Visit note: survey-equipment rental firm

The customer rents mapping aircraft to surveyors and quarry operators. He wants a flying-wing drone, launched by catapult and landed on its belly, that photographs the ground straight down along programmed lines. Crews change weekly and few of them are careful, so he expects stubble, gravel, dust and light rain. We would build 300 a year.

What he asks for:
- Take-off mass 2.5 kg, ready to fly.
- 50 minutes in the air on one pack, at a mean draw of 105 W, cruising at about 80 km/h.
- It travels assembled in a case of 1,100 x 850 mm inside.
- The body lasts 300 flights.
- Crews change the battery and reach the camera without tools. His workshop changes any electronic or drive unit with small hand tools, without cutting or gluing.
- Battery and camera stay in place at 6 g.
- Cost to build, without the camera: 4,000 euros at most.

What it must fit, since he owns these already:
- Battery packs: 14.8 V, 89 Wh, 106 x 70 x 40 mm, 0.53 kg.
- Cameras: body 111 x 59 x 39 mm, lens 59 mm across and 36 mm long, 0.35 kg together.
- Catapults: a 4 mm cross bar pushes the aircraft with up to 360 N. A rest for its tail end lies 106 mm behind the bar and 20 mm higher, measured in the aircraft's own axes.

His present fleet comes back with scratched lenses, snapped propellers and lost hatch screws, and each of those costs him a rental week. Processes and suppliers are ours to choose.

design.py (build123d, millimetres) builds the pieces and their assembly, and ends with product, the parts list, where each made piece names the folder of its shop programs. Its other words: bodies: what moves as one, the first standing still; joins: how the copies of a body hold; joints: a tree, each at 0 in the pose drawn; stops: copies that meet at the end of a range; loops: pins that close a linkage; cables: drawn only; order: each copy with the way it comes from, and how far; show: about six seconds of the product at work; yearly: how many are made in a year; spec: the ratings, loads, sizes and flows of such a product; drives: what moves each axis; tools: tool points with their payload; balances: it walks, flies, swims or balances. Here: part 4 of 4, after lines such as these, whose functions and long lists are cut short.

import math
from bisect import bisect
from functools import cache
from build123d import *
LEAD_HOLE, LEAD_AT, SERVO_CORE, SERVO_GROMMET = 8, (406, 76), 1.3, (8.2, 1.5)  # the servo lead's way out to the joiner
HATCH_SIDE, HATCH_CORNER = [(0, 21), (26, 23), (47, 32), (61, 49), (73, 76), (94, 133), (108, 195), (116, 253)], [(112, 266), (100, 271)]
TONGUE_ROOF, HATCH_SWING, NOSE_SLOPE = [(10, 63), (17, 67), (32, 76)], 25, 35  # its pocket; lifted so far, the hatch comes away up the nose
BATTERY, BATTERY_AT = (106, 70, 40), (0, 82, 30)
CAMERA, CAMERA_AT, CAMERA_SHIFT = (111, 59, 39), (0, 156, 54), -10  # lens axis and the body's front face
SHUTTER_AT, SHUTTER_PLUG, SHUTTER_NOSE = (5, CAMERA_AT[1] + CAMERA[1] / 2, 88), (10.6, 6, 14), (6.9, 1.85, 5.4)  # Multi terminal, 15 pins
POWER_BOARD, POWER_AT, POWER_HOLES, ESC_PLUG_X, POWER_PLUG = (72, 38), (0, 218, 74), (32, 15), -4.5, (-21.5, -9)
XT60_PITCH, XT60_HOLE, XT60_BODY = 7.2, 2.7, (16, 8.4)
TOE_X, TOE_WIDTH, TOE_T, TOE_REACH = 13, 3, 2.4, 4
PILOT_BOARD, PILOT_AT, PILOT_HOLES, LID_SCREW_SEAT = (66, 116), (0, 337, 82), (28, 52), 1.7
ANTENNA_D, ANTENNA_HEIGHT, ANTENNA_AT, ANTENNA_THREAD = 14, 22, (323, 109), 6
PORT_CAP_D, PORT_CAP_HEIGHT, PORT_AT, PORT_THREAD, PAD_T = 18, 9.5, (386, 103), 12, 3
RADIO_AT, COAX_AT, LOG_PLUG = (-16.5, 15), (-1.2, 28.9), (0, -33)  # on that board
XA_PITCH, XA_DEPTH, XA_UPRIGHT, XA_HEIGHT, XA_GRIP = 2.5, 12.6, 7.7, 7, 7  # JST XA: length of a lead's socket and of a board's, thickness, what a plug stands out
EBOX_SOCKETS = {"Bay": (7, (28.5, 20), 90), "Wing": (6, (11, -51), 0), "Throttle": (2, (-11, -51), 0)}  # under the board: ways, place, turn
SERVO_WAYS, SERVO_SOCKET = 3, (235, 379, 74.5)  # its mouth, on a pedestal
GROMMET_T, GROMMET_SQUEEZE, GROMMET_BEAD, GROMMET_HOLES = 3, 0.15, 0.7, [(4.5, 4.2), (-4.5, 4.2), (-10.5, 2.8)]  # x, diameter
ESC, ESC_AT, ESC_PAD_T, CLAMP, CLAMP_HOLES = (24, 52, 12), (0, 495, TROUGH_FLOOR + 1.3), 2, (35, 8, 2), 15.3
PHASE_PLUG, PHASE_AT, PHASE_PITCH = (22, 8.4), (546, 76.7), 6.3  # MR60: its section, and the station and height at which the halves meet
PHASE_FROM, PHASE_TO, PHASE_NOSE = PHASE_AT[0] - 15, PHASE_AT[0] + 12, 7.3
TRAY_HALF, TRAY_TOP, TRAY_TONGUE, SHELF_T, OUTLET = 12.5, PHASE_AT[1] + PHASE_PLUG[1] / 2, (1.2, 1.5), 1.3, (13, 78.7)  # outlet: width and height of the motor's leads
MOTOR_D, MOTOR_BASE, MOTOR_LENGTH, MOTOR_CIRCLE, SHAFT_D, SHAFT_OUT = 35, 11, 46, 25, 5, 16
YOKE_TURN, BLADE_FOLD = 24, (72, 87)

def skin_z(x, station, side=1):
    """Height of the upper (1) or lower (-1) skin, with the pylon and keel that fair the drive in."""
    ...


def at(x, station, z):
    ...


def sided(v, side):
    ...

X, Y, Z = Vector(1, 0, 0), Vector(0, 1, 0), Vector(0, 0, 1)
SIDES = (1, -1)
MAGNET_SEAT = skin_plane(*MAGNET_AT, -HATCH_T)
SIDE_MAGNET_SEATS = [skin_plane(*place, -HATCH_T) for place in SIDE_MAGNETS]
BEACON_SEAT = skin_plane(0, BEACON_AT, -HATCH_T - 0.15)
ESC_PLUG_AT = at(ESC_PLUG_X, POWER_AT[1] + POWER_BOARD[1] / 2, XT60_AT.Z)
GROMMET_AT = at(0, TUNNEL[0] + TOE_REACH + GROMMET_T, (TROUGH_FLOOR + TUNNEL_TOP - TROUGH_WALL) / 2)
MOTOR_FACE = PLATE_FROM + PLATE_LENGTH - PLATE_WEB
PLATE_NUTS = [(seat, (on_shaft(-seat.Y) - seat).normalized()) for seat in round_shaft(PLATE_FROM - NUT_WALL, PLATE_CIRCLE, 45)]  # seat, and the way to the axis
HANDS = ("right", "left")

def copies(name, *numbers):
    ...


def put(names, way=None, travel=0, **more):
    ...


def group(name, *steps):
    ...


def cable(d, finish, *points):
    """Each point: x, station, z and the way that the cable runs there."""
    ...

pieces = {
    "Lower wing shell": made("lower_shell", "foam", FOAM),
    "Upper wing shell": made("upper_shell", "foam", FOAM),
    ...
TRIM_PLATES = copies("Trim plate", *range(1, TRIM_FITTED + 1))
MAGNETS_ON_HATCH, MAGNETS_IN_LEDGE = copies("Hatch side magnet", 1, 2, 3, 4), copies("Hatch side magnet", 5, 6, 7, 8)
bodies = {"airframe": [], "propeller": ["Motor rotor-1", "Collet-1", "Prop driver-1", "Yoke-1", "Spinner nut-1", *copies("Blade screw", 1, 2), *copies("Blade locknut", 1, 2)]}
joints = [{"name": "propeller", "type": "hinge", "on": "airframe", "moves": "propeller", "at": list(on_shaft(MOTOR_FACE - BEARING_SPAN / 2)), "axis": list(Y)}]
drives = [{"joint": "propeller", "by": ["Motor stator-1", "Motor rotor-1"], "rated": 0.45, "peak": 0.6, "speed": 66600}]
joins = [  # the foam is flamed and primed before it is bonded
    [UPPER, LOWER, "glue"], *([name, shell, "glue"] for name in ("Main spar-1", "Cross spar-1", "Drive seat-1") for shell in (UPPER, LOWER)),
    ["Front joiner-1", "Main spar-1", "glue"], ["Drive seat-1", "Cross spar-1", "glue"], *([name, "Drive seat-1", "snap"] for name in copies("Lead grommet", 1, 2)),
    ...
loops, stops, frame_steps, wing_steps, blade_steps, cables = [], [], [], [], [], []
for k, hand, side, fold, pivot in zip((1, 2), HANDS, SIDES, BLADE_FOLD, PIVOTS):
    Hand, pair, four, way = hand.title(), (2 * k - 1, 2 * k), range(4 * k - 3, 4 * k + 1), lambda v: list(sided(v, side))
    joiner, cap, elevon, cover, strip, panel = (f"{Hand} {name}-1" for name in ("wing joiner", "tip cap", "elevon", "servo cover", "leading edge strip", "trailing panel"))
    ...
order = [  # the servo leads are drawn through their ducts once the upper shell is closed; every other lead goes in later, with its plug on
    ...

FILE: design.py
    put("Lower wing shell"), put("@frame", Z, 90), put("@top", Z, 70),
    group("window", put("Filter holder"), put("Lens filter window", -Z, 15)), put("@window", -Z, 20), put("Belly plate", -Z, 30),
    *wing_steps,
    # The controller comes with its leads, plugs and socket soldered on; its supply plug goes forward through the tunnel and under the main spar.
    put("Controller pad", Z, 40), put("Speed controller", Z, 40), put("Phase socket", Z, 35), put("Controller clamp", Z, 30), put(copies("Clamp screw", 1, 2), Z, 25),
    put("Lead grommet-2", path=[[0, 12, 0], [0, 0, 25]]),
    group("tray", put("Lead tray"), put("Phase plug", Z, 12)),
    group("motor", put(["Motor stator", "Motor rotor", *copies("Motor bearing", 1, 2)]), put("Motor plate", -Y, 30), put(copies("Motor screw with thread lock", 1, 2, 3, 4), -Y, 12), put("@tray", -Z, 20)),
    group("drive", put("Drive housing"), *(put(f"Plate locknut-{k}", path=[list(inward * 8), [0, -12, 0]]) for k, (_, inward) in enumerate(PLATE_NUTS, 1)),
          put("@motor", -Y, 50), put(copies("Plate screw with thread lock", 1, 2, 3, 4), -Y, 20)),
    put("@drive", -Y, 90), put("Flank screw-1", X, 12), put("Flank screw-2", -X, 12),
    group("power", put("Power board"), put(["Battery socket", "Controller socket"], Z, 10)), put("@power", Z, 50), put(copies("Power board screw", 1, 2, 3, 4), Z, 45),
    put("Controller plug", path=[[0, -9, 0], [0, 0, 45]]),
    group("lid", put("eBox lid"), put(copies("Lid insert", 1, 2, 3, 4), -Z, 10), put("Pitot tube", Y, 15), put(copies("Light pipe", 1, 2), Z, 25), put("Pitot sleeve", -Z, 20),
          put(["Antenna ring", "Data socket ring"], Z, 10), put("Radio antenna", Z, 15), put("Antenna nut", -Z, 20), put("Data socket", Z, 15), put("Data socket nut", -Z, 20), put("Data socket cap", Z, 10), put(["eBox seal", "Static seal"], -Z, 20)),
    group("autopilot", put("Autopilot board"), put("Airspeed sensor", Z, 10), put([f"{name} socket" for name in EBOX_SOCKETS], -Z, 10)),
    # The lid lies on its back; antenna and log leads are plugged in with the board beside it, then board and case go on.
    group("eBox", put("@lid"), put("@autopilot", -Z, 25), put("eBox case", -Z, 25), put(copies("Lid screw", 1, 2, 3, 4), -Z, 15), put([f"{name} plug" for name in EBOX_SOCKETS], -Z, 15)),
    put("@eBox", path=[[0, TOE_REACH, 0], [0, 0, 50]]), put(copies("eBox screw", 1, 2), Z, 40),
    *(put(f"Hatch magnet-{k}", sided(MAGNET_SEAT.z_dir, side), 15) for k, side in zip((3, 4), SIDES)),
    *(put(name, way, 15) for name, way in zip(MAGNETS_IN_LEDGE, (sided(seat.z_dir, side) for seat in SIDE_MAGNET_SEATS for side in SIDES))),
    *(put(name, path=[[0, -40, 0], [0, 0, 70]]) for name in TRIM_PLATES), put(["Strap anchor", *copies("Camera anchor", 1, 2)], Z, 90),
    put("Camera", Z, 115), put(copies("Camera strap", 1, 2), in_place="tied"), put("Battery", Z, 90), put("Battery strap", in_place="tied"),
    put("Shutter plug", path=[[0, -7, 0], [0, 0, 45]]), put("Battery plug", path=[[12, 0, 0], [0, 0, 45]]),
    group("hatch", put("Hatch"), put("Hatch edging", in_place="wound"), put(["Hatch tongue", "Hatch seal", *copies("Hatch magnet", 1, 2), *MAGNETS_ON_HATCH], -Z, 30), put("Locator beacon", -BEACON_SEAT.z_dir, 25)),

    put("@hatch", path=[list((-Y).rotate(Axis.X, -NOSE_SLOPE) * 14), [0, 0, 60]], turn={"at": list(at(0, HATCH_SIDE[0][1], skin_z(0, HATCH_SIDE[0][1]))), "axis": list(-X), "angle": HATCH_SWING}),
    put("Collet", -Y, 20), put("Prop driver", -Y, 30), put("Yoke", -Y, 25), put("Spinner nut", -Y, 15), *blade_steps,
]

# Supply rails
#   14.8 V, 48 A at full power: battery, XT60 plug (pull it to isolate), shunt on the power board, a second XT60, twisted 12 AWG pair to the speed controller (60 A), three 12 AWG phases through the MR60 pair to the motor.
#   5 V, 3 A: step-down converter on the power board, bay plug, autopilot board; from there a fast 2 A fuse for each servo (1.2 A at stall), wing plug, a plug in each tub.
#   3.3 V, 0.4 A: regulator on the autopilot board, behind a diode and a hold-up capacitor, for processor, inertial unit, compass, barometer, airspeed sensor, satellite receiver and radio.
# Signals
#   Wing plug: a pulse line to each servo (its potentiometer is inside).
#   Throttle plug: held low until the aircraft is armed and launched, and again if the watchdog resets the processor; without pulses the controller stops the motor, which is sensorless, and brakes it.
#   Bay plug: pack voltage and current from the power board, and the camera's focus and shutter contacts.
AFT_, FORE, OUT, IN, UP, DOWN = (0, 1, 0), (0, -1, 0), (1, 0, 0), (-1, 0, 0), (0, 0, 1), (0, 0, -1)
on_board = lambda centre, place: (centre[0] + place[0], centre[1] - place[1])
PLUG_END = PILOT_AT[2] - XA_UPRIGHT - XA_GRIP
(BAY_X, BAY_AT), (WING_X, WING_AT), (THROTTLE_X, THROTTLE_AT) = (on_board(PILOT_AT, place) for _, place, _ in EBOX_SOCKETS.values())
# Every lead to the eBox has a loop under it, so that it lifts out by 70 mm to be unplugged.
SERVO_LOOPS = {1: [(WING_X + 4, WING_AT, PLUG_END, DOWN), (WING_X + 5, 380, 59, FORE), (17, 359, 56, FORE), (25, 349, 57, OUT)],
               -1: [(4 - WING_X, WING_AT, PLUG_END, DOWN), (3 - WING_X, 381, 61, FORE), (-7, 362, 63, FORE), (4, 351, 64, OUT), (23, 350, 62, OUT)]}
SERVO_LEAD = [(32, 359, 60, AFT_), (25, 398, 72, (0, 1, 0.4)), (33, *LEAD_AT, OUT), (196, *LEAD_AT, OUT), (212.5, 391, 77, FORE), (212.5, 386, 77, FORE),
              (SERVO_SOCKET[0] - XA_DEPTH, SERVO_SOCKET[1], SERVO_SOCKET[2] + XA_HEIGHT / 2, OUT)]
SERVO_TAIL = [(SERVO_SOCKET[0] + XA_GRIP, *SERVO_LEAD[-1][1:]), (249, 379, 78, OUT), (253.5, 374.5, 78, FORE), (249, 370, 78.5, IN), (243, 370, 78.5, IN), (236, 363, 78.5, FORE)]
ESC_FRONT, ESC_LEADS_Z = ESC_AT[1] - ESC[1] / 2, 81
THROTTLE_LEAD = [(THROTTLE_X, THROTTLE_AT, PLUG_END, DOWN), (THROTTLE_X, 381, 60, FORE), (THROTTLE_X, 366, 58, FORE), (-13, 359, 51, DOWN), (-16, 366, 46, (-0.2, 1, 0.2)), (-17, 393, 57, (0, 1, 0.6)), (-14, 405, 72, UP),
                 *((GROMMET_HOLES[2][0], station, z, AFT_) for station, z in ((417, GROMMET_AT.Z), (-GROMMET_AT.Y, GROMMET_AT.Z), (ESC_FRONT, ESC_LEADS_Z)))]
core = lambda points, k, side=1, flat=0: [(side * (x + k * SERVO_CORE * (n < flat)), station, z + k * SERVO_CORE * (n >= flat), (side * i, j, h)) for n, (x, station, z, (i, j, h)) in enumerate(points)]
TWIST_FROM, TWIST_TO, TWIST_TURNS, TWIST_R, PAIR_BEND = (ESC_PLUG_X, 281, 52), (0, 391, 55), 3, 2.2, 14


def motor_supply(side):
    """One lead of the pair: down under the main spar, twisted along the belly so that the compass doesn't feel its current, and up into the tunnel."""
    (x0, front, z0), (x1, rear, z1), quarters = TWIST_FROM, TWIST_TO, 4 * TWIST_TURNS
    rate, twist = math.pi / 2 * (quarters + 2) / (rear - front) * TWIST_R * side, []
    for k in range(quarters + 1):  # the first and the last quarter turn are twice as long
        t, cos, sin = (k + (k > 0) + (k == quarters)) / (quarters + 2), round(math.cos(k * math.pi / 2)), round(math.sin(k * math.pi / 2))
        way = AFT_ if k in (0, quarters) else (-rate * sin, 1, rate * cos)
        twist.append((x0 + (x1 - x0) * t + side * TWIST_R * cos, front + (rear - front) * t, z0 + (z1 - z0) * t + side * TWIST_R * sin, way))
    x, hole = side * TWIST_R, side * GROMMET_HOLES[0][0]
    return [(x0 + side * XT60_PITCH / 2, XT60_BODY[0] - ESC_PLUG_AT.Y, ESC_PLUG_AT.Z + XT60_BODY[1] / 2, AFT_), (x0 + side * TWIST_R, front - PAIR_BEND, z0 + PAIR_BEND, DOWN), *twist,
            (x, rear + PAIR_BEND, z1 + PAIR_BEND, UP), (x, rear + 2 * PAIR_BEND, z1 + 2 * PAIR_BEND, AFT_), (hole, -GROMMET_AT.Y, GROMMET_AT.Z, AFT_), (hole, ESC_FRONT, ESC_LEADS_Z, AFT_)]


for side, finish in zip(SIDES, ("red rubber", "black rubber")):
    cables += [
        cable(4.2, finish, (46 + side * 3, BATTERY_AT[1] + BATTERY[1] / 2 - 5, BATTERY_AT[2] + BATTERY[2], UP), (54 + side * 3, 126 - side, 85, (0.5, 1, 0)), (70 + side * 3.5, 195, 80, AFT_), (49, 218 + side * 3.6, 79.8, IN)),
        cable(4.2, finish, *motor_supply(side)),
        *(cable(SERVO_CORE, colour, *core(points, k, side, flat)) for points, flat in ((SERVO_LOOPS[side] + SERVO_LEAD, 3), (SERVO_TAIL, 0))
          for k, colour in ((-1, "brown rubber"), (0, "red rubber"), (1, "orange rubber"))),
    ]
cables += [
    *(lead for k, finish in ((-1, "red rubber"), (0, "yellow rubber"), (1, "black rubber")) for lead in (
        cable(4.2, finish, (k * PHASE_PITCH, ESC_AT[1] + ESC[1] / 2, PHASE_AT[1], AFT_), (k * PHASE_PITCH, PHASE_FROM, PHASE_AT[1], AFT_)),
        cable(4.2, finish, (k * PHASE_PITCH, PHASE_TO, PHASE_AT[1], AFT_), (k * OUTLET[0] / 3, MOTOR_FACE - MOTOR_BASE, OUTLET[1], AFT_)))),
    *(cable(SERVO_CORE, finish, *core(THROTTLE_LEAD, k, 1, len(THROTTLE_LEAD))) for k, finish in ((-0.5, "white rubber"), (0.5, "black rubber"))),
    cable(3, "grey rubber", (BAY_X, BAY_AT + 4, PLUG_END, DOWN), (18.5, BAY_AT + 4, 57, IN), (8.5, 311, 59, (0, -1, 0.3)), (8.5, 285, 75, FORE), (8.5, 268, 75.5, FORE), (7, 246, 89, (-0.3, -1, 0.6)),
          (-9, 231, 97, (-1, -0.4, 0)), (*on_board(POWER_AT, POWER_PLUG), 85, DOWN)),
    cable(2, "black rubber", (BAY_X, BAY_AT - 5, PLUG_END, DOWN), (21, BAY_AT - 5, 60, IN), (12.5, 303, 64, (0, -1, 0.6)), (12.5, 285, 75, FORE), (12.5, 266, 75.5, FORE), (12.5, 240, 86, FORE),
          (SHUTTER_AT[0], SHUTTER_AT[1] + SHUTTER_PLUG[2], SHUTTER_AT[2], FORE)),
    # Inside the eBox both leads from the lid are 100 mm long, so that they are plugged in with the box open.
    cable(1.2, "grey rubber", (0, ANTENNA_AT[0], ANTENNA_AT[1] - 8, DOWN), (3, 330, 94, (0.4, 1, 0)), (8, 352, 93, AFT_), (2, 359, 93, IN), (-5, 352, 93, FORE), (-4, 327, 91, FORE), (*on_board(PILOT_AT, COAX_AT), 85.5, FORE)),
    cable(2, "grey rubber", (0, PORT_AT[0], PORT_AT[1] - 8, DOWN), (7, PORT_AT[0], 88, OUT), (21, 376, 94, FORE), (22, 346, 97, FORE), (14, 338, 98, IN), (6, 346, 98, AFT_), (1, 363, 98, AFT_), (*on_board(PILOT_AT, LOG_PLUG), 91, DOWN)),
]

product = {
    "name": "Flying-wing mapping drone (fixed-wing aircraft)",
    "yearly": 300,
    "pieces": pieces,
    "bodies": bodies,
    "joins": joins,
    "joints": joints,
    "loops": loops,
    "stops": stops,
    "drives": drives,
    "tools": [{"on": "Camera-1", "at": list(at(*CAMERA_AT)), "payload_kg": 0.35}],  # the camera itself is the payload
    "balances": True,
    "cables": cables,
    "order": order,
    "show": [
        {"move": {"right servo": 24, "left servo": 24}, "seconds": 0.7},
        {"move": {"right servo": -24, "left servo": -24}, "seconds": 0.8},
        {"move": {"propeller": 360, "right servo": 0, "left servo": 0, "right blade": BLADE_FOLD[0], "left blade": BLADE_FOLD[1]}, "seconds": 1},
        {"move": {"propeller": 1440, "right servo": 24, "left servo": -24}, "seconds": 1.2, "steady": True},
        {"move": {"propeller": 2520, "right servo": -24, "left servo": 24}, "seconds": 1.2, "steady": True},
        {"move": {"propeller": 2880, "right servo": 0, "left servo": 0, "right blade": 0, "left blade": 0}, "seconds": 1.1},
    ],
    "spec": {
        "grams": 2500, "size": [1000, None, None], "volts": 14.8, "watts": 105, "run_hours": 0.83, "rpm": 11100, "use": "outdoor",  # watts: the mean in cruise; rpm: with no load
        "work": [{"drive": f"{hand} servo", "by": "motor", "out": f"{hand} elevon", "travel": 40, "newtons": 200, "rated": 600} for hand in HANDS],
        "loads": [{"on": "Battery-1", "newtons": 31}, {"on": "Camera-1", "newtons": 21},  # 6 g
                  *({"on": name, "newtons": 180, "way": list(Y)} for name in copies("Launch slat", 1, 2))],  # the catapult
    },
}
